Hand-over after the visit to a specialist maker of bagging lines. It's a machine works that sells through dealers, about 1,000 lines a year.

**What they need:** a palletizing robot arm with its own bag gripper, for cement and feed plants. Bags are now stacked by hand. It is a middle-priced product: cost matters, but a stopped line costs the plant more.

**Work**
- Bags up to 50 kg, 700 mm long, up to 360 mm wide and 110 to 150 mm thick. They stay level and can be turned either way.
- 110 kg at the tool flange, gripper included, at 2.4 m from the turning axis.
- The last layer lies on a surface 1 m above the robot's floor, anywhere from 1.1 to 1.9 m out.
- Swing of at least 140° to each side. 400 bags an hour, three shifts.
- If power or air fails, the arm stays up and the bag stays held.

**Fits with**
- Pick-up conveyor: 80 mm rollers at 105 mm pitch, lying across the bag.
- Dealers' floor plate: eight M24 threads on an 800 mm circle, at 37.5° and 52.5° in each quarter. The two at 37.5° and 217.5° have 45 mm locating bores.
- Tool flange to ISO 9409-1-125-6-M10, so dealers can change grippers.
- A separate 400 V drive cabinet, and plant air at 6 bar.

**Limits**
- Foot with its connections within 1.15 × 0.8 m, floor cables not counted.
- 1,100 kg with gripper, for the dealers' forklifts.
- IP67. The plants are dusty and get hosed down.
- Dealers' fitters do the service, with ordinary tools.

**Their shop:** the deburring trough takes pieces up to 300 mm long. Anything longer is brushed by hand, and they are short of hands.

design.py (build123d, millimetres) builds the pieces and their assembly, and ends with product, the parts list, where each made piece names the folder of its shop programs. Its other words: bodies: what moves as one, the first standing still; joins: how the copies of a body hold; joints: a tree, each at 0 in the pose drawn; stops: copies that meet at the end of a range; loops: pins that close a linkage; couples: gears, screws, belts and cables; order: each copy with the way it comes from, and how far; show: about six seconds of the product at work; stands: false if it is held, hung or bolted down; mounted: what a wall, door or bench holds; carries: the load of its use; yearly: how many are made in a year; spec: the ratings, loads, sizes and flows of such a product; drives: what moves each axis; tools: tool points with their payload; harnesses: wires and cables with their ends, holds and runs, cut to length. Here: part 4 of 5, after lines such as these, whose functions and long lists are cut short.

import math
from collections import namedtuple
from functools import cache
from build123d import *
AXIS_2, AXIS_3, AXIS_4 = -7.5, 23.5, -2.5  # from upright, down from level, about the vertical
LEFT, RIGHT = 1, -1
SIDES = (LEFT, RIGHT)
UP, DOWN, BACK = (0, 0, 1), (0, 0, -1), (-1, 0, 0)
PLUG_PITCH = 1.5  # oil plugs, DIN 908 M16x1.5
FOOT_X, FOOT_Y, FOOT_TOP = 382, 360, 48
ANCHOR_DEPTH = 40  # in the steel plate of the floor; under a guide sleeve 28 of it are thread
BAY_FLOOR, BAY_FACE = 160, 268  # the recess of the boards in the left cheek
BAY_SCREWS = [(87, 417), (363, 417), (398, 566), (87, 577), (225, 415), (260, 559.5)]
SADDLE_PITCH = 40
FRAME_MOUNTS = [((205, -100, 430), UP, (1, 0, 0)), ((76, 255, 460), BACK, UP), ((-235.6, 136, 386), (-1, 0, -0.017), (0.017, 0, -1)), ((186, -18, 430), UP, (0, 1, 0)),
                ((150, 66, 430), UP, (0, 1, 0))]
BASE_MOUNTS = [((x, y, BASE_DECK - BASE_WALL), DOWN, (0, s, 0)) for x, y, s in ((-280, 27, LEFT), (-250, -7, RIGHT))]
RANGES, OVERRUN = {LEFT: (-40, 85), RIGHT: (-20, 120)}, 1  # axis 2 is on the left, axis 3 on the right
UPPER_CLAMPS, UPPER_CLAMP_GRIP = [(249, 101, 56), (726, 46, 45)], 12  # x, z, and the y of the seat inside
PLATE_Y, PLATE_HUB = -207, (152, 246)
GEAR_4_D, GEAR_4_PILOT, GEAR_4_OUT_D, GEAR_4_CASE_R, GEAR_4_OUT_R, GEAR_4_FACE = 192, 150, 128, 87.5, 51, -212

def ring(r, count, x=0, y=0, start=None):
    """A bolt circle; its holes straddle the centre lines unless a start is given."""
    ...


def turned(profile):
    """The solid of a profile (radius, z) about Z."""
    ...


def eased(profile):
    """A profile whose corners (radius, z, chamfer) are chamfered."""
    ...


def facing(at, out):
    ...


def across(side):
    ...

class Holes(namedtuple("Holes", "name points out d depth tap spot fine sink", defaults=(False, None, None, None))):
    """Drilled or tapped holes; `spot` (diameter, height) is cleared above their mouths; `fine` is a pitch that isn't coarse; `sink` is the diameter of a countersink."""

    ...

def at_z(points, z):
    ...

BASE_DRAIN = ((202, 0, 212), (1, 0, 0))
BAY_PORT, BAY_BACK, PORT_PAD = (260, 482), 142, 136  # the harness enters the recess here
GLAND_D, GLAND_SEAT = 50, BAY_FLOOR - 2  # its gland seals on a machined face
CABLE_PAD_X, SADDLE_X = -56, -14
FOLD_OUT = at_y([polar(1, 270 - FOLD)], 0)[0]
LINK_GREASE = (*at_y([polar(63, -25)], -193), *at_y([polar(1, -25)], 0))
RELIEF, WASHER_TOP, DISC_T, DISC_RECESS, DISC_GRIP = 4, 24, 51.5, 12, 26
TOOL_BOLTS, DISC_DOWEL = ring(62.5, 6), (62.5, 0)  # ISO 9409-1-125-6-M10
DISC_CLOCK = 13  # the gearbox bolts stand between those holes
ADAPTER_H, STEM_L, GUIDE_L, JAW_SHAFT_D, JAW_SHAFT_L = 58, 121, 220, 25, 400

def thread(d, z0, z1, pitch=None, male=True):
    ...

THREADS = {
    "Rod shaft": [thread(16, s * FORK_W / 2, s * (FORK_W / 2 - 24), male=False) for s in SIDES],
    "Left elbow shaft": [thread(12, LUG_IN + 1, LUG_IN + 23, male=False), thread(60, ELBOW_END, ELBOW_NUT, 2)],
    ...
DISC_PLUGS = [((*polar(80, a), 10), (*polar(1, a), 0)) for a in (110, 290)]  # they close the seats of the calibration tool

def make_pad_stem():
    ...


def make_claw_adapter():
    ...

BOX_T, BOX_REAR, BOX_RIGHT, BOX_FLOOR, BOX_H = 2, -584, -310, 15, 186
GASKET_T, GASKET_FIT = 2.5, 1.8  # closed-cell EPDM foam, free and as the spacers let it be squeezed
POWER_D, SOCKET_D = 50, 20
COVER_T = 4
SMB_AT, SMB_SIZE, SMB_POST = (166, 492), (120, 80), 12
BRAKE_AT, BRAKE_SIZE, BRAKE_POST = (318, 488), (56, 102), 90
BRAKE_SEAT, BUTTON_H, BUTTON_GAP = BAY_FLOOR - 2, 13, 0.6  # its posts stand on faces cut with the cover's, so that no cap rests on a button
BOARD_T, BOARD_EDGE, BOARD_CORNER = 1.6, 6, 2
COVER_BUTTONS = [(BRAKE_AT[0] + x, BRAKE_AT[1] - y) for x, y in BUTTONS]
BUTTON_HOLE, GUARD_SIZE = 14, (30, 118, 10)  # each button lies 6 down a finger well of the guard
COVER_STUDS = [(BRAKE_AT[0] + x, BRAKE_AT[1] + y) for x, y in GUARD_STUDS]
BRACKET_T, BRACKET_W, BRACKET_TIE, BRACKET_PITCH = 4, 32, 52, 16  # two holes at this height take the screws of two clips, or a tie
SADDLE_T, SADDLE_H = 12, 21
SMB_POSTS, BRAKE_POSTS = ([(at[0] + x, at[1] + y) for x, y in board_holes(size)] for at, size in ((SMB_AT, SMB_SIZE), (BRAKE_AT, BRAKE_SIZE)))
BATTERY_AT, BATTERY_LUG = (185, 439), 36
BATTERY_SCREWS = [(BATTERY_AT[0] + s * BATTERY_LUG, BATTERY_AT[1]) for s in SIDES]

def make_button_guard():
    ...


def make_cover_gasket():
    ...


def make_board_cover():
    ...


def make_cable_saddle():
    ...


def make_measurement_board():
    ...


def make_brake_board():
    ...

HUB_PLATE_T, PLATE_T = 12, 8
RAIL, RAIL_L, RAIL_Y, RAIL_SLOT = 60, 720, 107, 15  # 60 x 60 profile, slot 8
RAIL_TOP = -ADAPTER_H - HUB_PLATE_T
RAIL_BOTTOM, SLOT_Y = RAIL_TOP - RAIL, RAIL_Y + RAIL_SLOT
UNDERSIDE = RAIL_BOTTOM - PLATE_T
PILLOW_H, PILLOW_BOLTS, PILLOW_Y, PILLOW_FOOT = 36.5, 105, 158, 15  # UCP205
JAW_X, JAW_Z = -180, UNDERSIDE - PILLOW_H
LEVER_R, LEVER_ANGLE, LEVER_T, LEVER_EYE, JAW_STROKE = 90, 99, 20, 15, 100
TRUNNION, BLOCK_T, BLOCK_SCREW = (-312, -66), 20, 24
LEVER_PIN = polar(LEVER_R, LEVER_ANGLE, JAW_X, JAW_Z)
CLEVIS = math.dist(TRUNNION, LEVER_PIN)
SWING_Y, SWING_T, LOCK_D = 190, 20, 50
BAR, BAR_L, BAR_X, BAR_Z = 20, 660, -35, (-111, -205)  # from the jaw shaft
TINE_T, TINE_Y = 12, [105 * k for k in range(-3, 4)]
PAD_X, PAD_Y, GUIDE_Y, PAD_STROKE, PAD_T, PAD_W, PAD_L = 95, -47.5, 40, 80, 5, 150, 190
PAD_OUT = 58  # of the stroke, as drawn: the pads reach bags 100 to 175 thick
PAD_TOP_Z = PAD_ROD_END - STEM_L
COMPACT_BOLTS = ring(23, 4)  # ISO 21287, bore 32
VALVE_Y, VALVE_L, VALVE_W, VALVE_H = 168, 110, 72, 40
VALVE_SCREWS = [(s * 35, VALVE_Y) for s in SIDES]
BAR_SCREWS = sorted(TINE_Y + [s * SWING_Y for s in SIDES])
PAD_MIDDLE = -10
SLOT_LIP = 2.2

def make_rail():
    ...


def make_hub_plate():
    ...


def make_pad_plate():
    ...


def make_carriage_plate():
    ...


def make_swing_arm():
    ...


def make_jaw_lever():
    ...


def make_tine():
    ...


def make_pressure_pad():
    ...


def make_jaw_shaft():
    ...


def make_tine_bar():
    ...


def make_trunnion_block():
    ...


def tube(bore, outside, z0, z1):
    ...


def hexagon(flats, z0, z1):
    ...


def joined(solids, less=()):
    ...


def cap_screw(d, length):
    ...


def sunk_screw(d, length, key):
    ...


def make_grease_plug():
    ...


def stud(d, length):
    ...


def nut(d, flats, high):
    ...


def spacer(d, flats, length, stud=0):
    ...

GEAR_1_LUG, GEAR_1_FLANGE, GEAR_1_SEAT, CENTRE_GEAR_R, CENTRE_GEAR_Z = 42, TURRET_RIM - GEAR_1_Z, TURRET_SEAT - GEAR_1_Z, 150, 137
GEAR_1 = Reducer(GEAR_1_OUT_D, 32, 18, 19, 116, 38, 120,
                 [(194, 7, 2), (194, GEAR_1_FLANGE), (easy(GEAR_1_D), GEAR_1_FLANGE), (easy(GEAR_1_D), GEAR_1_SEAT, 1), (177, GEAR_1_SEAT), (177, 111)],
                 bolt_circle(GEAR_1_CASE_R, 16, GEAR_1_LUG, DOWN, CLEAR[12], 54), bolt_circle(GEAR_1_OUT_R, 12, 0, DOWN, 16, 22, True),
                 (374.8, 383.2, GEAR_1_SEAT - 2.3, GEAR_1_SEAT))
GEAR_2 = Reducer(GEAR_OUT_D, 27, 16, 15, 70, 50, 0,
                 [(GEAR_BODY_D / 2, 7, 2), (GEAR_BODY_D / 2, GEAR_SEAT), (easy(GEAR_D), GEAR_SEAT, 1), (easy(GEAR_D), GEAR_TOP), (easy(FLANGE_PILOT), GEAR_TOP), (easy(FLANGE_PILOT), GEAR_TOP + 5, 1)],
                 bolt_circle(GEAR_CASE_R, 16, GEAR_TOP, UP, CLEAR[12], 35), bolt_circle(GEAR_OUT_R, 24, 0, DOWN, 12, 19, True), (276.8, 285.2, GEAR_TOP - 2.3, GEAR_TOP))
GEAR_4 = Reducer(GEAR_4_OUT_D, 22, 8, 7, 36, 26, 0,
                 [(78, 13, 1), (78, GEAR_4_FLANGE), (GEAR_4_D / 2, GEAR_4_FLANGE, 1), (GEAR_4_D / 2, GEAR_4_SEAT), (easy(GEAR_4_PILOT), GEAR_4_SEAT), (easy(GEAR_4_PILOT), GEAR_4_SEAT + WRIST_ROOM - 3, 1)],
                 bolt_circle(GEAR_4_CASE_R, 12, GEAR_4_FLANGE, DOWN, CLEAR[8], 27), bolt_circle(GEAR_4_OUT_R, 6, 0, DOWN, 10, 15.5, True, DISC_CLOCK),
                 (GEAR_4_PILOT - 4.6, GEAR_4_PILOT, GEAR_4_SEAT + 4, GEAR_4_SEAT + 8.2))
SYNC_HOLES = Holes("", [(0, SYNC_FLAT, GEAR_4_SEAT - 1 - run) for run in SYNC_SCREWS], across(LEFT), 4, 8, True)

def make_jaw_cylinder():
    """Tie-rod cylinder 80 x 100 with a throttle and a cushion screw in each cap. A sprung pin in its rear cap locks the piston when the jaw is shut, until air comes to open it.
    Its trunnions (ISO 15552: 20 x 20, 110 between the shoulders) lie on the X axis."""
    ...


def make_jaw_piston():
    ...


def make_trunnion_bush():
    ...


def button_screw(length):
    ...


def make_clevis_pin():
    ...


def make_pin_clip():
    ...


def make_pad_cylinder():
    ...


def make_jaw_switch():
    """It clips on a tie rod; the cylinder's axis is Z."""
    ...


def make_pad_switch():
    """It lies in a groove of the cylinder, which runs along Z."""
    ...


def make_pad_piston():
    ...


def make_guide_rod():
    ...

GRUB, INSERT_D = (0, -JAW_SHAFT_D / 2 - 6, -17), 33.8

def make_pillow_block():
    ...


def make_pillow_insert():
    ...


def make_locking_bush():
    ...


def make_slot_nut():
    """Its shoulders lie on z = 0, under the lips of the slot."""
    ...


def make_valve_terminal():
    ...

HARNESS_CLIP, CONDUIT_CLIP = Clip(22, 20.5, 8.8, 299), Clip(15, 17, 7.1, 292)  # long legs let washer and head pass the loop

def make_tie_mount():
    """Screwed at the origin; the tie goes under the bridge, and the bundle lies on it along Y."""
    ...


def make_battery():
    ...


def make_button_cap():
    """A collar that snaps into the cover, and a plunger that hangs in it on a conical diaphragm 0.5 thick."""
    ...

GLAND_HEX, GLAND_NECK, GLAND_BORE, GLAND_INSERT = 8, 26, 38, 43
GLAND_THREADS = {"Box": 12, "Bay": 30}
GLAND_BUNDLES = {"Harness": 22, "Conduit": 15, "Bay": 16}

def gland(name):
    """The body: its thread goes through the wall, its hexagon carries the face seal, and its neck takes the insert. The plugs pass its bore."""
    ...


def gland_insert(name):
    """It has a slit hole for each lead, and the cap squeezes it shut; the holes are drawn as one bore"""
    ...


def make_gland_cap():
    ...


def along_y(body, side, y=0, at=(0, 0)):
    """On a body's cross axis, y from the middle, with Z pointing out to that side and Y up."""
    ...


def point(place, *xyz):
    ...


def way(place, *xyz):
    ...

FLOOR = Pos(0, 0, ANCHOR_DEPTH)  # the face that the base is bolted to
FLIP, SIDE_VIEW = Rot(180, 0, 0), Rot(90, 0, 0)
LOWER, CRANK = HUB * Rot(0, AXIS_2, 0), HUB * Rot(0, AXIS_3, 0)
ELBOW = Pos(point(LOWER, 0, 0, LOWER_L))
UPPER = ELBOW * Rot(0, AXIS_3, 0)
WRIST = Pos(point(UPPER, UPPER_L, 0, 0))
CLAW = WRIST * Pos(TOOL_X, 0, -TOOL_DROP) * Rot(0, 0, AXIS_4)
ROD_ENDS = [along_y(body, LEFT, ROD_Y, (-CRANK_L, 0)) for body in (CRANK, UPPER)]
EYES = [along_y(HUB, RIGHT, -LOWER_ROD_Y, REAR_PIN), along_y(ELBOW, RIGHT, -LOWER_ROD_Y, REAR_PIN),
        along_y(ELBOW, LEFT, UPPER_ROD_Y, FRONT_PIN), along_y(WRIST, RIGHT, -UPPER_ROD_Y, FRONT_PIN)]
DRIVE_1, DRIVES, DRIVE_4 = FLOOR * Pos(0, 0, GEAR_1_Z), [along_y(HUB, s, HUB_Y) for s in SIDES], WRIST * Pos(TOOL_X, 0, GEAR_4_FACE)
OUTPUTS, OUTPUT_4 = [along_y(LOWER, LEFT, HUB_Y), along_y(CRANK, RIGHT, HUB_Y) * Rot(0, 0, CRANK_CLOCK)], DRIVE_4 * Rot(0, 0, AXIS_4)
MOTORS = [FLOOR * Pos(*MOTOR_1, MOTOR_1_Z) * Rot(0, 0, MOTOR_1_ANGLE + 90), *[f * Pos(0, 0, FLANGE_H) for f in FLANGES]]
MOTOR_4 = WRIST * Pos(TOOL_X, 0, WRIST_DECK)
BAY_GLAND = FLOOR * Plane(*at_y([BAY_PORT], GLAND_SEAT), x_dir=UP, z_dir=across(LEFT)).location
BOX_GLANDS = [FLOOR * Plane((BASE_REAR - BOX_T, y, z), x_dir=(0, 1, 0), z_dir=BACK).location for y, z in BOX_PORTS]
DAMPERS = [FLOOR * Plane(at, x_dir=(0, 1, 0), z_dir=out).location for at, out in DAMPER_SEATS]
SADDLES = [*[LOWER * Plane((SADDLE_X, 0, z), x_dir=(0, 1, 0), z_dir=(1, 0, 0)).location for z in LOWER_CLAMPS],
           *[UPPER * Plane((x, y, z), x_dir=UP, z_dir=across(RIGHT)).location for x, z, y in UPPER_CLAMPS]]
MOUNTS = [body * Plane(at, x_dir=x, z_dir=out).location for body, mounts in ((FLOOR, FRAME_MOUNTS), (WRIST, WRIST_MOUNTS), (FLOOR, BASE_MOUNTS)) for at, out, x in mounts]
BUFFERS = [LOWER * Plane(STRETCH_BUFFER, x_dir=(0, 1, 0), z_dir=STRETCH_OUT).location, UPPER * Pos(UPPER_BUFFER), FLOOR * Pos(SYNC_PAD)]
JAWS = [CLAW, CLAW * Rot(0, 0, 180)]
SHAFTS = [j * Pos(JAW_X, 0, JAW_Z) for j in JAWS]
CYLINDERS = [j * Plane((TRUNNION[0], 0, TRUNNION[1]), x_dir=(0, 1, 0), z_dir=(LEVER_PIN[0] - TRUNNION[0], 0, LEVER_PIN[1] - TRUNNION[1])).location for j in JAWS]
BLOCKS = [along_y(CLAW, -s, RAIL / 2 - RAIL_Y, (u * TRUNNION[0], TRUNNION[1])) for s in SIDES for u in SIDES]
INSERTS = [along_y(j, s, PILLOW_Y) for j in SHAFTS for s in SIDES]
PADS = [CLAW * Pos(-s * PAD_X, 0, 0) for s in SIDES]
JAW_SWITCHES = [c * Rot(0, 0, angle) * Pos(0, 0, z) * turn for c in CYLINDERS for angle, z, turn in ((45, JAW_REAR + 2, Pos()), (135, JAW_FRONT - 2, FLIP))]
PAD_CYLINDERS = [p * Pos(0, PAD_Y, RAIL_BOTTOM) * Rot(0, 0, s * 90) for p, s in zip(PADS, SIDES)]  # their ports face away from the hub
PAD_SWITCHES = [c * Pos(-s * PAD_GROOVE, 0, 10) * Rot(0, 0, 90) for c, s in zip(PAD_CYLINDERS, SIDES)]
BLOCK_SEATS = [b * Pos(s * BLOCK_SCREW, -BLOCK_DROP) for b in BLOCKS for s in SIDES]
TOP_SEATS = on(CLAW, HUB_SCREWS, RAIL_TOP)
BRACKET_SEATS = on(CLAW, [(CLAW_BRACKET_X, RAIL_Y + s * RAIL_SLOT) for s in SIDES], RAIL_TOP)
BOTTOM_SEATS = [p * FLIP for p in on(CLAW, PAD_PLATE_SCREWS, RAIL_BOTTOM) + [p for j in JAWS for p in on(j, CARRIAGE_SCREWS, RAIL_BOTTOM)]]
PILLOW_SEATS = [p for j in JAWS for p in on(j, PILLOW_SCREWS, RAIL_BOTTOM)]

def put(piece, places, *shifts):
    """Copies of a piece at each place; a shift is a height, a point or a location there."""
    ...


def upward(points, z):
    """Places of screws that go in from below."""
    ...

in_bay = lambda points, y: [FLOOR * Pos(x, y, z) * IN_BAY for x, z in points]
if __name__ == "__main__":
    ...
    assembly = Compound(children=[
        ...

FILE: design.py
        *put(make_grease_plug(), [CLAW * facing(*p) for p in DISC_PLUGS]),  # Disc plug
        *put(cap_screw(10, 40), OUTPUT_4, *upward(ring(GEAR_4_OUT_R, 6, start=DISC_CLOCK), -DISC_GRIP)),  # Disc bolt

        *put(spacer(4, 7, SMB_POST, 8), in_bay(SMB_POSTS, BAY_FLOOR)),  # Short standoff
        *put(spacer(4, 7, BRAKE_POST, 8), in_bay(BRAKE_POSTS, BRAKE_SEAT)),  # Long standoff
        *put(make_measurement_board(), in_bay([SMB_AT], BAY_FLOOR + SMB_POST)),  # Measurement board
        *put(make_brake_board(), in_bay([BRAKE_AT], BRAKE_SEAT + BRAKE_POST)),  # Brake board
        *put(cap_screw(4, 8), in_bay(SMB_POSTS, BAY_FLOOR + SMB_POST) + in_bay(BRAKE_POSTS, BRAKE_SEAT + BRAKE_POST), BOARD_T),  # Board screw
        *put(make_battery(), in_bay([BATTERY_AT], BAY_FLOOR)),  # Battery
        *put(cap_screw(4, 10), in_bay(BATTERY_SCREWS, BAY_FLOOR + 2)),  # Battery screw
        *put(gland("Bay"), BAY_GLAND),  # Bay gland
        *put(gland_insert("Bay"), BAY_GLAND),  # Bay gland insert
        *put(make_gland_cap(), [BAY_GLAND, *BOX_GLANDS]),  # Gland cap
        *put(nut(GLAND_D, 60, 6), [BAY_GLAND * Pos(0, 0, PORT_PAD - GLAND_SEAT), *[g * Pos(0, 0, -BOX_T) for g in BOX_GLANDS]], -6),  # Gland nut
        *put(make_cover_gasket(), FLOOR, Pos(0, BAY_FACE + GASKET_T) * SIDE_VIEW),  # Cover gasket
        *put(tube(6.4, 11, 0, GASKET_FIT), in_bay(BAY_SCREWS, BAY_FACE)),  # Cover spacer
        *put(make_board_cover(), FLOOR, Pos(0, BAY_FACE + GASKET_FIT + COVER_T) * SIDE_VIEW),  # Board cover
        *put(make_button_cap(), in_bay(COVER_BUTTONS, BAY_FACE + GASKET_FIT)),  # Button cap
        *put(make_button_guard(), in_bay([BRAKE_AT], BAY_FACE + GASKET_FIT + COVER_T)),  # Button guard
        *put(stud(5, 20), in_bay(COVER_STUDS, BAY_FACE + GASKET_FIT)),  # Guard stud
        *put(nut(5, 8, 4.7), in_bay(COVER_STUDS, BAY_FACE + GASKET_FIT + COVER_T + GUARD_SIZE[2])),  # Guard nut
        *put(cap_screw(6, 16), in_bay(BAY_SCREWS, BAY_FACE + GASKET_FIT + COVER_T)),  # Cover screw
        *put(make_cable_saddle(), SADDLES, Pos(0, SADDLE_T / 2) * SIDE_VIEW),  # Cable saddle
        *put(cap_screw(6, 55), SADDLES[:2], *upward([(s * SADDLE_PITCH / 2, 0) for s in SIDES], CABLE_PAD_X - SADDLE_X)),  # Lower saddle screw
        *put(cap_screw(6, 25), SADDLES[2:], *upward([(s * SADDLE_PITCH / 2, 0) for s in SIDES], -UPPER_CLAMP_GRIP)),  # Upper saddle screw
        *put(make_tie_mount(), MOUNTS),  # Tie mount
        *put(cap_screw(6, 12), MOUNTS, 3),  # Mount screw

        *put(make_claw_adapter(), CLAW),  # Claw adapter
        *put(tube(0, 10, 0, 20), CLAW, (*DISC_DOWEL, -10), (*DISC_DOWEL, -ADAPTER_H - 10)),  # Dowel
        *put(make_hub_plate(), CLAW, RAIL_TOP),  # Hub plate
        *put(cap_screw(10, 90), CLAW, *upward(TOOL_BOLTS, RAIL_TOP)),  # Claw bolt
        *put(make_rail(), CLAW, *[(0, s * RAIL_Y, RAIL_TOP - RAIL / 2) for s in SIDES]),  # Rail
        *put(make_slot_nut(), BLOCK_SEATS + TOP_SEATS + BOTTOM_SEATS + BRACKET_SEATS, Pos(0, 0, -SLOT_LIP) * Rot(0, 0, 90)),  # Slot nut
        *put(cap_screw(8, 20), TOP_SEATS, HUB_PLATE_T),  # Hub plate screw
        *put(cap_screw(8, 12), BRACKET_SEATS, BRACKET_T),  # Claw bracket screw
        *put(cap_screw(8, 16), BOTTOM_SEATS, PLATE_T),  # Plate screw
        *put(make_trunnion_block(), BLOCKS),  # Trunnion block
        *put(make_trunnion_bush(), BLOCKS, BLOCK_T),  # Trunnion bush
        *put(tube(8.4, 16, 0, 1.6), BLOCK_SEATS, BLOCK_T),  # Block washer
        *put(button_screw(30), BLOCK_SEATS, BLOCK_T + 1.6),  # Block screw
        *put(make_pad_plate(), CLAW, UNDERSIDE),  # Pad plate
        *put(make_carriage_plate(), JAWS, UNDERSIDE),  # Carriage plate
        *put(make_pillow_block(), JAWS, *upward([(JAW_X, s * PILLOW_Y) for s in SIDES], UNDERSIDE)),  # Pillow block
        *put(make_pillow_insert(), INSERTS),  # Pillow insert
        *put(joined([turned(eased([(0, -6), (3, -6, 0.6), (3, 0), (0, 0)]))], [hexagon(3, -2.3, 0)]), INSERTS, facing(GRUB, (0, -1, 0))),  # Set screw
        *put(cap_screw(10, 35), PILLOW_SEATS, Pos(0, 0, -PLATE_T - PILLOW_FOOT) * FLIP),  # Pillow bolt
        *put(nut(10, 16, 8.4), PILLOW_SEATS),  # Pillow nut
        *put(make_jaw_shaft(), SHAFTS, SIDE_VIEW),  # Jaw shaft
        *put(make_jaw_lever(), SHAFTS, Pos(0, LEVER_T / 2) * SIDE_VIEW),  # Jaw lever
        *put(make_swing_arm(), SHAFTS, *[Pos(0, s * SWING_Y + SWING_T / 2) * SIDE_VIEW for s in SIDES]),  # Swing arm
        *put(make_locking_bush(), [along_y(j, s, y) for j in SHAFTS for s, y in ((LEFT, 0), (LEFT, SWING_Y), (RIGHT, SWING_Y))]),  # Locking bush
        *put(make_tine_bar(), SHAFTS, *[(BAR_X, 0, z) for z in BAR_Z]),  # Tine bar
        *put(make_tine(), SHAFTS, *[Pos(0, y + TINE_T / 2) * SIDE_VIEW for y in TINE_Y]),  # Tine
        *put(sunk_screw(6, 30, 4), SHAFTS, *[facing((BAR_X + BAR / 2, y, z), (1, 0, 0)) for y in BAR_SCREWS for z in BAR_Z]),  # Tine screw
        *put(make_jaw_cylinder(), CYLINDERS),  # Jaw cylinder
        *put(make_jaw_piston(), CYLINDERS),  # Jaw piston
        *put(make_clevis_pin(), [along_y(j, LEFT, 0, LEVER_PIN) for j in JAWS]),  # Clevis pin
        *put(make_pin_clip(), [along_y(j, LEFT, 16.1, LEVER_PIN) for j in JAWS], Rot(0, 0, 180)),  # Pin clip
        *put(make_pad_cylinder(), PAD_CYLINDERS),  # Pad cylinder
        *put(make_pad_piston(), PADS, (0, PAD_Y, RAIL_BOTTOM - PAD_OUT)),  # Pad piston
        *put(make_jaw_switch(), JAW_SWITCHES),  # Jaw switch
        *put(make_pad_switch(), PAD_SWITCHES),  # Pad switch
        *put(cap_screw(6, 20), PADS, *upward([(x, PAD_Y + y) for x, y in COMPACT_BOLTS], UNDERSIDE)),  # Cylinder screw
        *put(joined([tube(12, 16, -16, 0), tube(12, 22, 0, 3)]), PADS, (0, GUIDE_Y, RAIL_BOTTOM)),  # Guide bush
        *put(make_pad_stem(), PADS, (0, PAD_Y, PAD_TOP_Z)),  # Pad stem
        *put(make_guide_rod(), PADS, (0, GUIDE_Y, PAD_TOP_Z)),  # Guide rod
        *put(make_pressure_pad(), PADS, Plane((-PAD_W / 2, PAD_MIDDLE, PAD_TOP_Z), x_dir=(0, 1, 0), z_dir=(1, 0, 0)).location),  # Pressure pad

        *put(sunk_screw(5, 16, 3), PADS, *upward([(0, PAD_Y)], PAD_TOP_Z - PAD_T)),  # Stem screw
        *put(sunk_screw(5, 16, 3), PADS, *upward([(0, GUIDE_Y)], PAD_TOP_Z - PAD_T)),  # Guide screw
        *put(make_valve_terminal(), CLAW, (0, VALVE_Y, -ADAPTER_H)),  # Valve terminal
        *put(cap_screw(6, 50), CLAW, *at_z(VALVE_SCREWS, VALVE_H - ADAPTER_H)),  # Valve screw
    ])


# ================================================================ the product
def n(piece, first=1, last=None):
    """The names of copies first to last."""
    return [f"{piece}-{k}" for k in range(first, (last or first) + 1)]


def share(piece, k, each=1):
    """The k-th set of `each` copies."""
    return n(piece, each * (k - 1) + 1, each * k)


def one(k, *pieces):
    return [f"{p}-{k}" for p in pieces]


def made(material, finish, *names):
    return {name: {"folder": name.lower().replace(" ", "_"), "material": material, "finish": finish, **({"threads": THREADS[name]} if name in THREADS else {})} for name in names}


def bought(what, material, finish, grams, threads=None):
    return {"bought": what, "material": material, "finish": finish, "grams": grams, **({"threads": threads} if threads else {})}


WHITE, BLACK, STEEL, RUBBER = "#e9e8e4 paint", "#1c1c1e paint", "bright steel", "black rubber"
RATIOS = {1: 140, 2: 193, 3: 193, 4: 57}


def reducer_pieces(name, what, gear, grams, case_threads=None):
    parts = ("case", "carrier", "outer race", "inner race", "cycloid disc", "crankshaft", "pinion")
    return {**{f"{name} {p}": bought(what, "alloy steel", WHITE if p == "case" else STEEL, g, {"case": case_threads, "carrier": gear.out_holes.threads()}.get(p)) for p, g in zip(parts, grams)},
            f"{name} case ring": bought(what, "rubber NBR", RUBBER, round(gear.groove[0] / 37))}


def motor_pieces(name, what, grams):
    parts = {"housing": ("aluminium", WHITE), "cover": ("aluminium", WHITE), "stator": ("steel and copper", "copper"), "rotor": ("steel", STEEL), "brake": ("steel", "blackened steel"),
             "resolver": ("steel", "zinc steel"), "outer race": ("steel", STEEL), "inner race": ("steel", STEEL), "pilot ring": ("rubber NBR", RUBBER)}
    return {f"{name} {p}": bought(what, *look, g) for (p, look), g in zip(parts.items(), grams)}


def bearing_pieces(name, what, *grams):
    return {f"{name} bearing {r} ring": bought(what, "bearing steel 100Cr6", "ground steel", g) for r, g in zip(("outer", "inner"), grams)}


REDUCER_1 = "hollow cycloidal reducer 436, ratio 140, 4900 N m, with centre gear and input pinion"
JAW_CYLINDER = ("air cylinder 80 x 100 with front trunnions and rod clevis, pulls 2820 N at 6 bar, adjustable cushions of 6 J and one-way exhaust throttles at both ends, "
                "rear end lock of 3450 N")
PAD_CYLINDER = "compact air cylinder 32 x 80, 483 N at 6 bar, with cushion rings and one-way exhaust throttles"
# Cap screws are class 12.9. Screws and bearing nuts are set with thread locker, and those of the box have sealant under their heads. The eye seals, box posts and gland inserts are made to order.
SCREWS = {"M4x8": ["Board screw", "Sync plate screw"], "M4x10": ["Battery screw"], "M6x12": ["Post screw", "Box screw", "Earth screw", "Mount screw"], "M6x16": ["Cover screw", "Clip screw"],
          "M6x20": ["Cylinder screw"], "M6x25": ["Upper saddle screw"], "M6x50": ["Valve screw"], "M6x55": ["Lower saddle screw"],
          "M8x12": ["Buffer screw", "Claw bracket screw"], "M8x16": ["Plate screw", "Bracket screw"], "M8x20": ["Hub plate screw"], "M8x25": ["Wrist motor bolt"], "M8x40": ["Axis 4 bolt"],
          "M10x35": ["Pillow bolt"], "M10x40": ["Disc bolt"], "M10x90": ["Claw bolt"], "M12x25": ["Block disc screw"], "M12x35": ["Motor bolt", "Parallel arm bolt"],
          "M12x55": ["Lower arm bolt"], "M12x60": ["Hub pin screw"], "M12x65": ["Flange bolt"], "M12x70": ["Frame bolt"], "M12x180": ["Elbow shaft bolt"], "M16x45": ["Base bolt"]}
PAINTED_OVER = ("Flange bolt", "Frame bolt", "Motor bolt", "Wrist motor bolt", "Axis 4 bolt", "Buffer screw", "Lower saddle screw", "Upper saddle screw", "Cover screw")
PIECES = {
    # The castings are EN-GJS-500-7, stress relieved before they are machined; 42CrMo4 is bought quenched and tempered.
    **made("ductile iron", WHITE, "Base", "Frame", "Motor flange", "Lower arm", "Parallel arm", "Upper arm", "Parallel rod", "Lower rod", "Upper rod", "Link plate", "Wrist housing"),
    **made("alloy steel 42CrMo4", STEEL, "Hub pin", "Rod shaft", "Left elbow shaft", "Right elbow shaft", "Linkage pin", "Wrist shaft"),
    **made("steel C45", STEEL, "Thrust washer", "Block disc", "Link support ring", "Pad stem", "Guide sleeve"),
    **made("hardened shaft steel", STEEL, "Jaw shaft"),
    **made("mild steel S235", WHITE, "Stop pin"),  # it takes an overrun by bending before its seat yields, and is then changed
    **made("steel C45", WHITE, "Locking washer", "Elbow support ring"),
    **made("steel C45", "blackened steel", "Tool disc"),
    **made("acetal (POM)", "white plastic", "Protection ring"),
    **made("steel DC01", "#8d918f paint", "Box wall", "Box front", "Box floor", "Box lid"),
    **made("steel DC01", "zinc steel", "Cable bracket", "Base sync plate", "Wrist sync plate"),
    **made("steel DC01", WHITE, "Board cover"),
    **made("mild steel S235", BLACK, "Pressure pad"),
    **made("foam", RUBBER, "Cover gasket", "Lid gasket"),
    **made("aluminium 6061-T6", WHITE, "Button guard"),
    **made("FR4", "green", "Measurement board", "Brake board"),
    **made("aluminium 6061-T6", BLACK, "Claw adapter", "Hub plate", "Pad plate"),
    **made("aluminium 6061-T6", "aluminium", "Carriage plate", "Trunnion block", "Tine bar", "Cable saddle"),
    **made("aluminium 6063-T6", "anodised aluminium", "Rail"),
    **made("structural steel S355", "#b3201f paint", "Swing arm"),
    **made("structural steel S355", BLACK, "Tine", "Jaw lever"),
    **reducer_pieces("Axis 1", REDUCER_1, GEAR_1, (29000, 38000, 850, 850, 8500, 1000, 950)),
    "Centre gear": bought(REDUCER_1, "alloy steel", STEEL, 8500),
    "Centre outer race": bought(REDUCER_1, "alloy steel", STEEL, 350),
    "Centre inner race": bought(REDUCER_1, "alloy steel", STEEL, 400),
    **reducer_pieces("Shoulder", "cycloidal reducer 336, ratio 193, 4400 N m, with input pinion", GEAR_2, (13000, 20500, 500, 500, 4300, 1100, 1150)),
    **reducer_pieces("Axis 4", "cycloidal reducer 192, ratio 57, 412 N m, with input pinion", GEAR_4, (4400, 3400, 65, 65, 500, 140, 100), SYNC_HOLES.threads()),
    **motor_pieces("Motor", "AC servo motor 176, IP67, 400 V 5.2 kW, 25 N m and 16 A at 2000 rpm, 60 N m, 39 A and 4000 rpm at most, with resolver and 24 V brake of 48 N m",
                   (5600, 1100, 9400, 5200, 2500, 300, 80, 100, 2)),
    **motor_pieces("Wrist motor", "AC servo motor 120, IP67, 400 V 1.9 kW, 6 N m and 4 A at 3000 rpm, 17 N m, 12 A and 4000 rpm at most, with resolver and 24 V brake of 8 N m",
                   (1900, 650, 3000, 1500, 650, 170, 25, 35, 1)),
    **bearing_pieces("Hub", "ball bearing 6212-2RS, 60 x 110 x 22", 370, 410),
    **bearing_pieces("Rod", "spherical roller bearing 22210, 50 x 90 x 23", 260, 360),
    **bearing_pieces("Eye", "spherical roller bearing 22207, 35 x 72 x 23", 190, 250),
    **bearing_pieces("Elbow", "taper roller bearing 30212, 60 x 110 x 23.75", 300, 580),
    **bearing_pieces("Link", "taper roller bearing 32010, 50 x 80 x 20", 120, 250),
    **bearing_pieces("Wrist", "taper roller bearing, bore 40, outside 68, width 19", 89, 181),
    **{name: {"bought": f"ISO4762 {size}", **({"finish": WHITE} if name in PAINTED_OVER else {})} for size, names in SCREWS.items() for name in names},
    **{name: {"bought": what} for name, what in (("Pillow nut", "ISO4032 M10"), ("Block screw", "ISO7380 M8x30"), ("Block washer", "ISO7089 M8"), ("Dowel", "ISO2338 10x20"),
                                                 ("Damper screw", "ISO7380 M8x12"), ("Block disc nut", "ISO4032 M12"), ("Clip washer", "ISO7089 M6"), ("Clip nut", "ISO4032 M6"),
                                                 ("Tine screw", "ISO10642 M6x30"), ("Stem screw", "ISO10642 M5x16"), ("Guide screw", "ISO10642 M5x16"),
                                                 ("Earth stud", "STUD M5x12"), ("Earth nut", "ISO4032 M5"), ("Guard stud", "STUD M5x20"), ("Guard nut", "ISO4032 M5"),
                                                 ("Set screw", "ISO4026 M6x6"), ("Pin clip", "DIN6799 12"), ("Oil way ring", "ORING 16x2.5"), ("Link O ring", "ORING 49.5x2.5"), ("Rod O ring", "ORING 49.5x2.5"))},
    **{name: bought(what, "rubber NBR", finish, grams) for name, what, finish, grams in (
        ("Oil seal", "rotary shaft seal 130 x 160 x 12", RUBBER, 150), ("Elbow seal", "rotary shaft seal 70 x 90 x 10, type A, nbr", RUBBER, 55),
        ("Link seal", "rotary shaft seal 70 x 90 x 10, type AS, nbr", RUBBER, 55), ("Eye seal", "rotary shaft seal 45 x 72 x 6", RUBBER, 30),
        ("Inner eye seal", "rotary shaft seal 45 x 65 x 6", RUBBER, 22), ("Rod seal", "rotary shaft seal 60 x 90 x 10, type AS, nbr", RUBBER, 65),
        ("Wrist seal", "rotary shaft seal 50 x 62 x 7, with dust lip", RUBBER, 18), ("V ring", "V-ring seal 110 L", RUBBER, 10),
        ("Link cap", "sealing cap VK 100 x 10", WHITE, 75), ("Wrist cap", "sealing cap VK 75 x 8", WHITE, 42), ("Small cap", "sealing cap VK 19 x 6", RUBBER, 3),
        ("Buffer", "rubber buffer 50 x 50 x 18 on a steel plate", WHITE, 90), ("Button cap", "sealing cap with diaphragm and plunger, hole 14, 2 N", RUBBER, 1))},
    "Damper": bought("polyurethane buffer 60 x 36 x 45 on a steel plate, 55 Shore D, 520 J at 15 mm and 60 kN", "TPU", "white plastic", 145),
    "Fold buffer": bought("polyurethane buffer 50 x 30 x 45 on a steel plate, 90 Shore A, 230 J at 21 mm and 22 kN", "TPU", "white plastic", 95),
    **{f"{name} clip {part}": bought(f"long-legged P-clip {clip.d} mm, band 15 wide, rubber-lined steel, M6", *kind, g) | ({"flexible": True} if part == "liner" else {})
       for name, clip, grams in (("Harness", HARNESS_CLIP, (14.4, 3)), ("Conduit", CONDUIT_CLIP, (11.4, 2.1)))
       for (part, *kind), g in zip((("band", "zinc steel", "zinc steel"), ("liner", "rubber", RUBBER)), grams)},
    "Cover spacer": bought("spacer ring 6.4 x 11 x 1.8", "steel", "zinc steel", 1),
    "Gauge seat plug": bought("screw plug M16x1.5 (DIN 908)", "steel", "zinc steel", 36, [thread(16, 0, -12, PLUG_PITCH)]),
    **{name: bought("taper screw plug M10x1 (DIN 906)", "steel", "zinc steel", 4, [thread(10, 0, -8, 1)]) for name in ("Grease plug", "Disc plug")},
    "Washer screw": {"bought": "ISO10642 M10x30", "finish": WHITE},
    "Elbow nut": bought("bearing lock nut KM12, M60x2", "steel", WHITE, 170, [thread(60, 0, 11, 2, False)]),
    "Link nut": bought("bearing lock nut KM10, M50x1.5", "steel", STEEL, 150, [thread(50, 0, 11, 1.5, False)]),
    "Wrist nut": bought("bearing lock nut KM8, M40x1.5", "steel", STEEL, 85, [thread(40, 0, 9, 1.5, False)]),
    "Oil plug": bought("screw plug M16x1.5 with bonded seal", "steel", "zinc steel", 36, [thread(16, 0, -12, PLUG_PITCH)]),
    "Anchor bolt": bought("anchor bolt M24 with flange nut", "steel", "#6e1c22 paint", 735, [thread(24, 0, -ANCHOR_DEPTH)]),
    "Box post": bought("hexagon spacer M6 x 186", "steel", "zinc steel", 120, [thread(6, 0, 15, male=False), thread(6, BOX_H, BOX_H - 15, male=False)]),
    **{f"{name} standoff": bought(f"hexagon standoff M4 x {h}, male and female", "brass", "brass", round(h / 3), [thread(4, 0, -8), thread(4, h, h - 10, male=False)])
       for name, h in (("Short", SMB_POST), ("Long", BRAKE_POST))},
    "Power socket": bought("panel socket M50, 13 crimp contacts of 40 A and 9 of 16 A, 600 V, IP67", "zinc", "blackened steel", 380, [thread(POWER_D, 0, -16, 1.5)]),
    "Power socket nut": bought("hex lock nut M50x1.5, 60 across flats, 5 high", "brass", "nickel", 48, [thread(POWER_D, 0, 5, 1.5, False)]),
    "Air coupling": bought("bulkhead push-in coupling for hose 10, M20x1.5, with face seal", "brass", "nickel", 80, [thread(SOCKET_D, 0, -16, 1.5)]),
    "Tool socket": bought("panel feed-through M12, 5 pins, M20x1.5, IP67", "zinc", "nickel", 60, [thread(SOCKET_D, 0, -16, 1.5)]),
    "Signal socket": bought("panel socket M23, 7 crimp contacts, IP67", "zinc", "nickel", 70, [thread(SOCKET_D, 0, -16, 1.5)]),
    "Panel nut": bought("hex lock nut M20x1.5, 24 across flats, 3 high", "brass", "nickel", 5, [thread(20, 0, 3, 1.5, False)]),
    **{f"{name} gland": bought(f"cable gland body M50x1.5, thread {length} long, with face seal, IP67", "PA6", "black plastic", 22 + length,
                               [thread(GLAND_D, 0, -length, 1.5), thread(GLAND_D, GLAND_HEX, GLAND_NECK, 1.5)]) for name, length in GLAND_THREADS.items()},
    **{f"{name} gland insert": bought(f"slit multi-hole sealing insert for an M50 gland, bundle of {d}", "rubber NBR", RUBBER, 27) for name, d in GLAND_BUNDLES.items()},
    "Gland cap": bought("cap nut of a cable gland M50x1.5, 56 across flats", "PA6", "black plastic", 15, [thread(GLAND_D, GLAND_HEX + 4, GLAND_NECK + 1, 1.5, False)]),
    "Gland nut": bought("hex lock nut M50x1.5, 60 across flats, 6 high", "PA6", "black plastic", 8, [thread(GLAND_D, 0, 6, 1.5, False)]),
    "Vent plug": bought("membrane vent M20x1.5", "stainless steel 304", "blackened steel", 50, [thread(20, 0, -10, 1.5)]),
    "Battery": bought("lithium battery pack 3.6 V 7.2 Ah with leads", "plastic", "blue plastic", 70),
    "Tie mount": bought("heavy cable tie mount for an M6 screw", "PA6", "black plastic", 4),
    "Slot nut": bought("slot nut M8 for slot 8", "steel", "zinc steel", 11, [thread(8, 0, -6.4, male=False)]),
    "Pillow block": bought("housed ball bearing for shaft 25, 36.5 high, bolts 105 apart", "cast iron", BLACK, 680),
    "Pillow insert": bought("housed ball bearing for shaft 25, 36.5 high, bolts 105 apart", "bearing steel 100Cr6", STEEL, 120,
                            Holes("", [(0, -INSERT_D / 2, GRUB[2])], (0, -1, 0), 6, (INSERT_D - JAW_SHAFT_D) / 2).threads()),
    "Guide rod": bought("ground shaft 12 d8 x 220, one end tapped M5", "hardened steel", "chrome", 190, [thread(5, 0, 14, male=False)]),
    "Locking bush": bought("keyless locking assembly (shaft clamp) 25 x 50, 380 N m", "steel", "blackened steel", 230),
    "Jaw cylinder": bought(JAW_CYLINDER, "aluminium", "anodised aluminium", 2900),
    "Jaw piston": bought(JAW_CYLINDER, "steel", "chrome", 1200),
    "Clevis pin": bought("clevis pin 16 x 37 with groove", "steel", "zinc steel", 65),
    "Pad cylinder": bought(PAD_CYLINDER, "aluminium", "anodised aluminium", 460, Holes("", at_z(COMPACT_BOLTS, 0), DOWN, 6, 16).threads()),
    "Pad piston": bought(PAD_CYLINDER, "steel", "chrome", 135, [thread(8, -5, 9, male=False)]),
    "Trunnion bush": bought("wrapped flanged bush 20 x 23 x 21.5, PTFE lined", "steel", "zinc steel", 19),
    "Guide bush": bought("sintered flanged bush 12 x 16 x 19", "sintered bronze", "bronze", 16),
    "Jaw switch": bought("magnetic cylinder sensor 24 V with tie rod clip, lead and M8 plug", "PA6", "black plastic", 8),
    "Pad switch": bought("magnetic cylinder sensor 24 V with groove clip, lead and M8 plug", "PA6", "black plastic", 3),
    "Valve terminal": bought("valve terminal IP67, four bistable 5/2 solenoid valves 24 V 1 W, check valve and lockable hand exhaust valve behind it, pressure regulator for two valves, "
                             "IO-Link on an M12 plug, six M8 inputs, push-in ports", "aluminium", BLACK, 800)}


def gearbox_fixed(name, k):
    return one(k, f"{name} case", f"{name} case ring") + share(f"{name} outer race", k, 2)


def gearbox_output(name, k):
    return share(f"{name} carrier", k) + share(f"{name} inner race", k, 2) + share(f"{name} cycloid disc", k, 2) + share(f"{name} crankshaft", k, 3)


def motor_fixed(name, k):
    return one(k, *[f"{name} {p}" for p in ("housing", "cover", "stator", "brake", "resolver", "pilot ring")]) + share(f"{name} outer race", k, 2)


MOTOR_OF = {1: ("Motor", 1), 2: ("Motor", 2), 3: ("Motor", 3), 4: ("Wrist motor", 1)}
PINIONS = {1: "Axis 1 pinion-1", 2: "Shoulder pinion-1", 3: "Shoulder pinion-2", 4: "Axis 4 pinion-1"}


def motor_turning(axis):
    name, k = MOTOR_OF[axis]
    return share(f"{name} rotor", k) + share(f"{name} inner race", k, 2)


def pin_parts(k):
    return one(k, "Linkage pin", "Eye bearing inner ring", "Locking washer", "Washer screw")


def eye_parts(k):
    return one(k, "Eye bearing outer ring", "Eye seal", "Inner eye seal")


def fork_parts(k):
    return one(k, "Rod shaft", "Thrust washer", "Rod O ring", "Rod bearing inner ring")


def clip_parts(name):
    return one(1, f"{name} clip band", f"{name} clip liner")


def pairs(*pieces):
    return one(1, *pieces) + one(2, *pieces)


ON_FRAME, ON_BASE = (1, len(FRAME_MOUNTS)), (len(MOUNTS) - len(BASE_MOUNTS) + 1, len(MOUNTS))
ON_WRIST = (ON_FRAME[1] + 1, ON_BASE[0] - 1)
BODIES = {
    "base": ["Base-1"],
    "frame": [*one(1, "Frame", "Oil seal", "Protection ring", "Stop pin", "Measurement board", "Brake board", "Battery", "Bay gland", "Gland nut", "Cover gasket", "Board cover"),
              *gearbox_fixed("Axis 1", 1),
              *gearbox_fixed("Shoulder", 1), *gearbox_fixed("Shoulder", 2), *[c for k in (1, 2, 3) for c in motor_fixed("Motor", k)], *pairs("Motor flange", "Battery screw"),
              *n("Frame bolt", 1, 16), *n("Flange bolt", 1, 32), *n("Motor bolt", 1, 12), *n("Oil plug", 1, 5), "Oil plug-8", "Gauge seat plug-2", *pin_parts(1),
              *one(1, "Cable bracket", "Bay gland insert", "Gland cap", "Button guard"), *pairs("Bracket screw", "Guard stud", "Guard nut"), *n("Damper", 1, 4), *n("Damper screw", 1, 4),
              *n("Cover spacer", 1, len(BAY_SCREWS)), *clip_parts("Harness"), *clip_parts("Conduit"), *pairs("Clip washer", "Clip screw", "Clip nut"),
              *n("Short standoff", 1, 4), *n("Long standoff", 1, 4), *n("Board screw", 1, 8), *n("Button cap", 1, 4), *n("Cover screw", 1, len(BAY_SCREWS)),
              *n("Tie mount", *ON_FRAME), *n("Mount screw", *ON_FRAME)],
    "centre gear": one(1, "Centre gear", "Centre outer race"),
    **{f"rotor {a}": [*motor_turning(a), PINIONS[a]] for a in RATIOS},
    "lower arm": [*one(1, "Lower arm", "Hub pin", "Hub pin screw", "Buffer", "Buffer screw"), *gearbox_output("Shoulder", 1), *n("Lower arm bolt", 1, 24), "Earth screw-2",
                  *pairs("Elbow seal", "Elbow bearing outer ring", "Cable saddle", "Fold buffer"), *n("Damper screw", 5, 6), *n("Lower saddle screw", 1, 4)],
    "parallel arm": [*one(1, "Parallel arm", "Hub bearing outer ring", "Hub bearing inner ring"), *gearbox_output("Shoulder", 2), *n("Parallel arm bolt", 1, 24), *fork_parts(1)],
    "parallel rod": ["Parallel rod-1", *pairs("Rod bearing outer ring"), *n("Rod seal", 1, 4)],
    "upper arm": [*one(1, "Upper arm", "Left elbow shaft", "Right elbow shaft", "Link O ring", "Link support ring", "Link nut"), *fork_parts(2), *one(2, "Buffer", "Buffer screw"),
                  *one(1, "Block disc screw", "Elbow shaft bolt", "Block disc nut"), "Earth screw-3",
                  *pairs("Block disc", "Elbow bearing inner ring", "Elbow support ring", "V ring", "Elbow nut", "Link bearing inner ring", "Wrist shaft",
                         "Wrist bearing inner ring", "Wrist nut", "Small cap"), *n("Cable saddle", 3, 4), *n("Upper saddle screw", 1, 4)],
    "link plate": [*one(1, "Link plate", "Link seal", "Link cap"), "Grease plug-3", *pairs("Link bearing outer ring"), *pin_parts(2), *pin_parts(3)],
    "lower rod": ["Lower rod-1", *eye_parts(1), *eye_parts(2)],
    "upper rod": ["Upper rod-1", *eye_parts(3), *eye_parts(4)],
    "wrist": ["Wrist housing-1", "Oil plug-6", *pairs("Wrist seal", "Wrist bearing outer ring", "Wrist cap"), *pin_parts(4), *gearbox_fixed("Axis 4", 1), *motor_fixed("Wrist motor", 1),
              "Wrist sync plate-1", *n("Sync plate screw", 3, 4), *pairs("Grease plug"),
              *n("Axis 4 bolt", 1, 12), *n("Wrist motor bolt", 1, 4), *n("Tie mount", *ON_WRIST), *n("Mount screw", *ON_WRIST)],
    "claw": [*one(1, "Tool disc", "Claw adapter", "Hub plate", "Pad plate", "Valve terminal"), "Cable bracket-2", *gearbox_output("Axis 4", 1), *n("Disc bolt", 1, 6), *n("Claw bolt", 1, 6),
             *pairs("Rail", "Carriage plate", "Pad cylinder", "Guide bush", "Valve screw", "Dowel", "Pad switch", "Claw bracket screw", "Disc plug"),
             *n("Slot nut", 1, 30), *n("Hub plate screw", 1, 8), *n("Plate screw", 1, 12),
             *n("Trunnion block", 1, 4), *n("Trunnion bush", 1, 4), *n("Pillow block", 1, 4),
             *[c for p in ("Block washer", "Block screw", "Pillow bolt", "Pillow nut", "Cylinder screw") for c in n(p, 1, 8)]],
    **{f"jaw {k}": [*one(k, "Jaw shaft", "Jaw lever"), *share("Pillow insert", k, 2), *share("Set screw", k, 2), *share("Swing arm", k, 2), *share("Locking bush", k, 3), *share("Tine bar", k, 2),
                    *share("Tine", k, 7), *share("Tine screw", k, 18)] for k in (1, 2)},
    **{f"cylinder {k}": one(k, "Jaw cylinder") + share("Jaw switch", k, 2) for k in (1, 2)},
    **{f"piston {k}": one(k, "Jaw piston", "Clevis pin", "Pin clip") for k in (1, 2)},
    **{f"pad {k}": one(k, "Pad piston", "Pad stem", "Guide rod", "Pressure pad", "Stem screw", "Guide screw") for k in (1, 2)}}

ELBOW_SHAFTS = {1: "Left elbow shaft-1", 2: "Right elbow shaft-1"}
# Seals, caps, bushes and dowels are sold over size; all are drawn as fitted
PRESSED = {
    "Base-1": pairs("Guide sleeve"),
    "Frame-1": one(1, "Stop pin", "Oil seal", "Protection ring", "Linkage pin"),
    "Lower arm-1": pairs("Elbow seal", "Elbow bearing outer ring"),
    "Parallel arm-1": one(1, "Hub bearing outer ring", "Rod shaft"),
    "Parallel rod-1": [*pairs("Rod bearing outer ring"), *n("Rod seal", 1, 4)],
    "Upper arm-1": ["Rod shaft-2", *ELBOW_SHAFTS.values(), *pairs("Wrist shaft")],
    "Left elbow shaft-1": ["Elbow bearing inner ring-1"],
    "Right elbow shaft-1": ["Elbow bearing inner ring-2", *pairs("Link bearing inner ring")],
    "Link plate-1": [*one(1, "Link seal", "Link cap"), *pairs("Link bearing outer ring"), *n("Linkage pin", 2, 3)],
    "Lower rod-1": eye_parts(1) + eye_parts(2),
    "Upper rod-1": eye_parts(3) + eye_parts(4),
    "Wrist housing-1": ["Linkage pin-4", *pairs("Wrist seal", "Wrist bearing outer ring", "Wrist cap")],
    "Claw adapter-1": pairs("Dowel"),
    "Board cover-1": pairs("Guard stud"),
    "Box floor-1": ["Earth stud-1"],
    "Box lid-1": ["Earth stud-2"],
    "Pad plate-1": pairs("Guide bush"),
    **{f"{host}-{k}": one(k, part) for k in (1, 2, 3, 4) for host, part in (("Linkage pin", "Eye bearing inner ring"), ("Trunnion block", "Trunnion bush"))},
    **{f"{host}-{k}": one(k, *parts) for k in (1, 2) for host, *parts in (
        ("Rod shaft", "Rod bearing inner ring"), ("Wrist shaft", "Wrist bearing inner ring", "Small cap"), ("Elbow support ring", "V ring"))}}
JOINS = [
    *[[part, host, "press"] for host, parts in PRESSED.items() for part in parts],
    *[[PINIONS[a], motor_turning(a)[0], "press"] for a in RATIOS],  # keyed and shrunk on; drawn to size
    *[[cap, "Board cover-1", "snap"] for cap in n("Button cap", 1, 4)],
    ["Box wall-1", "Box floor-1", "weld"], ["Box front-1", "Box floor-1", "weld"], ["Box front-1", "Box wall-1", "weld"],  # TIG, tight all round
    ["Lid gasket-1", "Box lid-1", "glue"],
    *[[c, f"{name} cylinder-{k}", "clamp"] for k in (1, 2) for name, each in (("Jaw", 2), ("Pad", 1)) for c in share(f"{name} switch", k, each)],
    *[[c, f"Jaw shaft-{k}", "clamp"] for k in (1, 2) for c in share("Locking bush", k, 3)],
    *[[bush, hub, "clamp"] for k in (1, 2) for bush, hub in zip(share("Locking bush", k, 3), share("Jaw lever", k) + share("Swing arm", k, 2))]]


def hinge(name, body, moves, place, axis=(0, 1, 0), limits=None, zero=0, **more):
    return {"name": name, "type": "hinge", "on": body, "moves": moves, "at": tuple(place.position), "axis": axis, **({"range": [v - zero for v in limits]} if limits else {}), **more}


def slide(name, body, moves, place, axis, limits):
    return {"name": name, "type": "slide", "on": body, "moves": moves, "at": tuple(place.position), "axis": axis, "range": limits}


STROKES = {"Jaw": (0, JAW_STROKE), "Pad": (-PAD_OUT, PAD_STROKE - PAD_OUT)}
JAW_AXES = [way(j, 0, 1, 0) for j in JAWS]
JOINTS = [
    hinge("axis 1", "base", "frame", DRIVE_1 * Pos(0, 0, 70), UP, (-165, 165)),  # the stop pin meets its lug at 168
    hinge("axis 2", "frame", "lower arm", DRIVES[0], limits=RANGES[LEFT], zero=AXIS_2),
    # The controller keeps the claw off base and floor.
    hinge("axis 3", "frame", "parallel arm", DRIVES[1], limits=RANGES[RIGHT], zero=AXIS_3, after={"axis 2": 50 - AXIS_2}),
    hinge("elbow", "lower arm", "upper arm", ELBOW),
    hinge("parallel rod pin", "parallel arm", "parallel rod", ROD_ENDS[0]),
    hinge("link plate hub", "upper arm", "link plate", ELBOW * Pos(0, PLATE_Y)),
    hinge("lower rod pin", "frame", "lower rod", EYES[0]),
    hinge("upper rod pin", "link plate", "upper rod", EYES[2]),
    hinge("wrist pivot", "upper arm", "wrist", WRIST),
    hinge("axis 4", "wrist", "claw", DRIVE_4, UP, (-300, 300), AXIS_4),
    hinge("centre gear", "frame", "centre gear", DRIVE_1 * Pos(0, 0, CENTRE_GEAR_Z), UP),
    *[hinge(f"rotor {a}", "wrist" if a == 4 else "frame", f"rotor {a}", m, UP if a in (1, 4) else (0, 1, 0)) for a, m in zip(RATIOS, [*MOTORS, MOTOR_4])],
    *[joint for k, axis in zip((1, 2), JAW_AXES) for joint in (
        hinge(f"jaw {k}", "claw", f"jaw {k}", SHAFTS[k - 1], axis),
        hinge(f"trunnion {k}", "claw", f"cylinder {k}", CYLINDERS[k - 1], axis),
        slide(f"jaw stroke {k}", f"cylinder {k}", f"piston {k}", CYLINDERS[k - 1], way(CYLINDERS[k - 1], *UP), STROKES["Jaw"]),
        slide(f"pad stroke {k}", "claw", f"pad {k}", PADS[k - 1] * Pos(0, PAD_Y, RAIL_BOTTOM), DOWN, STROKES["Pad"]))]]
LOOPS = [*[{"between": bodies, "at": tuple(place.position), "axis": (0, 1, 0)} for bodies, place in (
             (["parallel rod", "upper arm"], ROD_ENDS[1]), (["lower rod", "link plate"], EYES[1]), (["upper rod", "wrist"], EYES[3]))],
         *[{"between": [f"piston {k}", f"jaw {k}"], "at": point(CYLINDERS[k - 1], 0, 0, CLEVIS), "axis": JAW_AXES[k - 1]} for k in (1, 2)]]
CENTRE_RATIO = 32  # centre gear to frame; the pinion's stage makes up the rest
COUPLES = [{"follows": follows, "drive": drive, "ratio": ratio, "between": between, "unit": True} for follows, drive, ratio, between in (
    ("centre gear", "axis 1", -CENTRE_RATIO, ["Centre gear-1", "Axis 1 crankshaft-1"]),
    ("rotor 1", "centre gear", -RATIOS[1] / CENTRE_RATIO, [PINIONS[1], "Centre gear-1"]),
    ("rotor 2", "axis 2", RATIOS[2], [PINIONS[2], "Shoulder crankshaft-1"]),
    ("rotor 3", "axis 3", RATIOS[3], [PINIONS[3], "Shoulder crankshaft-4"]),
    ("rotor 4", "axis 4", RATIOS[4], [PINIONS[4], "Axis 4 crankshaft-1"]))]
EFFICIENCY = 0.85
RATINGS = {1: (25, 60, 145), 2: (25, 60, 110), 3: (25, 60, 120), 4: (6, 17, 400)}  # the motor's N m, rated and peak; degrees a second at the joint
AXIS_DRIVES = [
    *[{"joint": f"axis {a}", "by": [motor_fixed(*MOTOR_OF[a])[2], motor_turning(a)[0]], "rated": int(r * RATIOS[a] * EFFICIENCY), "peak": int(p * RATIOS[a] * EFFICIENCY),
       "speed": v, "brake": True} for a, (r, p, v) in RATINGS.items()],
    *[{"joint": f"jaw stroke {k}", "by": one(k, "Jaw cylinder", "Jaw piston"), "rated": 2820, "peak": 3010, "speed": 200} for k in (1, 2)],
    *[{"joint": f"pad stroke {k}", "by": one(k, "Pad cylinder", "Pad piston"), "rated": 138, "peak": 160, "speed": 200} for k in (1, 2)]]  # 2 bar, so that the pads can't force the jaws


# ---------------------------------------------------------------- order of assembly
def step(copies, comes_from, travel):
    return {"put": [copies] if isinstance(copies, str) else copies, "from": comes_from, "travel": travel}


def steps(comes_from, travel, *lots):
    return [step(lot, comes_from, travel) for lot in lots]


def led(copies, *path):
    return {"put": [copies] if isinstance(copies, str) else copies, "path": path}


def group(name, first, *rest):
    return {"group": name, "steps": [{"put": [first] if isinstance(first, str) else first}, *rest]}


def rings(name, k):
    return one(k, f"{name} bearing outer ring", f"{name} bearing inner ring")


def motor_steps(axis, out, bolts):
    return [group(f"motor {axis}", motor_fixed(*MOTOR_OF[axis]) + motor_turning(axis), step(PINIONS[axis], tuple(-v for v in out), 80)), *steps(out, 260, f"@motor {axis}", bolts)]


def mount_steps(first, last):
    return [s for k in range(first, last + 1) for s in steps(way(MOUNTS[k - 1], *UP), 30, f"Tie mount-{k}", f"Mount screw-{k}")]


def rod_group(name, first, eyes):
    return group(name, first, *[s for k in eyes for out in [way(EYES[k - 1], *UP)] for s in (
        *steps(out, 50, rings("Eye", k), f"Eye seal-{k}"), step(f"Inner eye seal-{k}", tuple(-v for v in out), 30))])


def jaw_steps(k):
    left, right, inner, outer = (way(JAWS[k - 1], *v) for v in (TO_LEFT, TO_RIGHT, (1, 0, 0), BACK))
    bushes, blocks, inserts, arms = share("Locking bush", k, 3), share("Pillow block", k, 2), share("Pillow insert", k, 2), share("Swing arm", k, 2)
    return [group(f"jaw {k}", f"Jaw shaft-{k}", *steps(left, 240, bushes[0], f"Jaw lever-{k}"),
                  *[s for i, side in enumerate((left, right)) for s in steps(side, 90, [blocks[i], inserts[i]], bushes[i + 1], arms[i])],
                  step(share("Set screw", k, 2), DOWN, 20), step(share("Tine bar", k, 2), inner, 120), step(share("Tine", k, 7), outer, 260), step(share("Tine screw", k, 18), inner, 50)),
            *steps(DOWN, 200, f"@jaw {k}"), *[led(bolt, (0, 0, -45), tuple(200 * v for v in out)) for bolt, out in zip(share("Pillow bolt", k, 4), (left, right, outer, outer))],
            step(share("Pillow nut", k, 4), UP, 30),
            led(f"Clevis pin-{k}", way(JAWS[k - 1], 0, -42, 0), (0, 0, 120)), step(f"Pin clip-{k}", UP, 60)]


TO_LEFT, TO_RIGHT = across(LEFT), across(RIGHT)
BOTH = ((1, TO_LEFT), (2, TO_RIGHT))
RAIL_END, RAIL_SIDE = way(CLAW, 1, 0, 0), way(CLAW, *TO_RIGHT)
ORDER = [
    group("frame", "Frame-1", step([*gearbox_fixed("Axis 1", 1), *gearbox_output("Axis 1", 1), *one(1, "Centre gear", "Centre outer race", "Centre inner race")], DOWN, 220),
          *steps(DOWN, 100, n("Frame bolt", 1, 16), "Stop pin-1"), *steps(UP, 80, "Oil seal-1", "Protection ring-1"), step("Linkage pin-1", TO_RIGHT, 60)),
    group("base", "Base-1", *steps(UP, 60, n("Oil way ring", 1, 3), "Gauge seat plug-1", "Buffer-3", "Buffer screw-3", "Base sync plate-1", pairs("Sync plate screw")),
          step("Oil plug-7", BASE_DRAIN[1], 30), *mount_steps(*ON_BASE)),
    # Frame and base are bolted together upside down; only then are they turned over and set on the floor
    group("turret", "@frame", *steps(DOWN, 260, "@base", n("Base bolt", 1, 12), pairs("Guide sleeve"))),
    {"put": ["@turret"]}, *[led(share("Anchor bolt", k, 2), (0, 0, ANCHOR_DEPTH + FOOT_TOP + 8), (0, 300 * out[1], 0)) for k, out in BOTH],
    *steps(UP, 60, "Cable bracket-1", pairs("Bracket screw"), "Oil plug-1"), step(["Oil plug-8", "Gauge seat plug-2"], TO_LEFT, 30), *mount_steps(*ON_FRAME),
    *[s for k, place in enumerate(DAMPERS, 1) for s in steps(way(place, *UP), 60, *one(k, "Damper", "Damper screw"))],
    *motor_steps(1, UP, share("Motor bolt", 1, 4)),
    group("lower arm", "Lower arm-1", *steps(way(BUFFERS[0], *UP), 80, "Buffer-1", "Buffer screw-1"), *steps(way(LOWER, *FOLD_OUT), 80, pairs("Fold buffer"), n("Damper screw", 5, 6))),
    step("@lower arm", UP, 400),
    *steps(TO_LEFT, 160, gearbox_fixed("Shoulder", 1) + gearbox_output("Shoulder", 1), "Motor flange-1", share("Flange bolt", 1, 16), n("Oil plug", 2, 3)),
    step(n("Lower arm bolt", 1, 24), TO_RIGHT, 380),  # these and the hub pin go through the empty seat of the right gearbox
    group("parallel arm", "Parallel arm-1", step(rings("Hub", 1), TO_LEFT, 50)),
    led("@parallel arm", (0, -2, 0), (-120, 0, 300), (-400, 0, 0)), *steps(TO_RIGHT, 200, "Hub pin-1", "Hub pin screw-1"),
    *steps(TO_RIGHT, 160, gearbox_fixed("Shoulder", 2) + gearbox_output("Shoulder", 2), "Motor flange-2", share("Flange bolt", 2, 16), n("Oil plug", 4, 5)),
    # The two hubs face each other: these heads have 170 free for the nutrunner, and the parallel arm is turned to bring the upper ones below the leg
    led(n("Parallel arm bolt", 1, 24), (0, 160, 0), way(LOWER, 0, 0, -60), way(LOWER, 360, 0, 0)),
    *motor_steps(2, TO_LEFT, share("Motor bolt", 2, 4)), *motor_steps(3, TO_RIGHT, share("Motor bolt", 3, 4)),
    group("upper arm", "Upper arm-1", *steps(way(UPPER, *UP), 50, "Buffer-2", "Buffer screw-2")),
    step("@upper arm", UP, 300),
    *[s for k, out in BOTH for inward in [tuple(-v for v in out)] for s in (
        group(f"elbow ring {k}", f"Elbow support ring-{k}", step(f"V ring-{k}", inward, 20)),
        *steps(out, 160, ELBOW_SHAFTS[k], f"Elbow seal-{k}", rings("Elbow", k), f"@elbow ring {k}", f"Elbow nut-{k}"),
        *steps(inward, 30, f"Block disc-{k}", *(["Block disc screw-1"] if k == 1 else [])))],
    step("Elbow shaft bolt-1", TO_RIGHT, 220), step("Block disc nut-1", TO_LEFT, 20),
    group("parallel rod", "Parallel rod-1", *[s for k in (1, 2) for s in (
        *steps(TO_LEFT, 60, rings("Rod", k), f"Rod seal-{2 * k - 1}", f"Rod O ring-{k}", f"Thrust washer-{k}"), step(f"Rod seal-{2 * k}", TO_RIGHT, 40))]),
    step("@parallel rod", way(CRANK, *BACK), 200), step(pairs("Rod shaft"), TO_RIGHT, 200),
    step("Wrist housing-1", (1, 0, 0), 200),
    *[s for k, out in BOTH for s in (
        led(f"Wrist shaft-{k}", (0, -75 * out[1], 0), way(UPPER, 30, 0, 160)),
        *steps(out, 70, f"Wrist seal-{k}", rings("Wrist", k), *one(k, "Wrist nut", "Small cap", "Wrist cap")))],
    step("Linkage pin-4", TO_RIGHT, 60), *mount_steps(*ON_WRIST), step(["Oil plug-6", *pairs("Grease plug")], UP, 40),
    *steps(DOWN, 100, gearbox_fixed("Axis 4", 1) + gearbox_output("Axis 4", 1), n("Axis 4 bolt", 1, 12), "Tool disc-1", n("Disc bolt", 1, 6)),
    *steps(TO_LEFT, 40, "Wrist sync plate-1", n("Sync plate screw", 3, 4)), *[step(f"Disc plug-{k}", way(CLAW, *out), 20) for k, (_, out) in enumerate(DISC_PLUGS, 1)],
    *motor_steps(4, UP, n("Wrist motor bolt", 1, 4)),
    group("link plate", "Link plate-1", *steps(TO_LEFT, 60, rings("Link", 1), "Link seal-1", "Linkage pin-3"), step("Linkage pin-2", TO_RIGHT, 60),
          step("Grease plug-3", LINK_GREASE[1], 20)),
    rod_group("upper rod", "Upper rod-1", (3, 4)),
    group("linkage", "@link plate", *steps(TO_LEFT, 60, "@upper rod", "Locking washer-3", "Washer screw-3")),
    rod_group("lower rod", "Lower rod-1", (1, 2)),
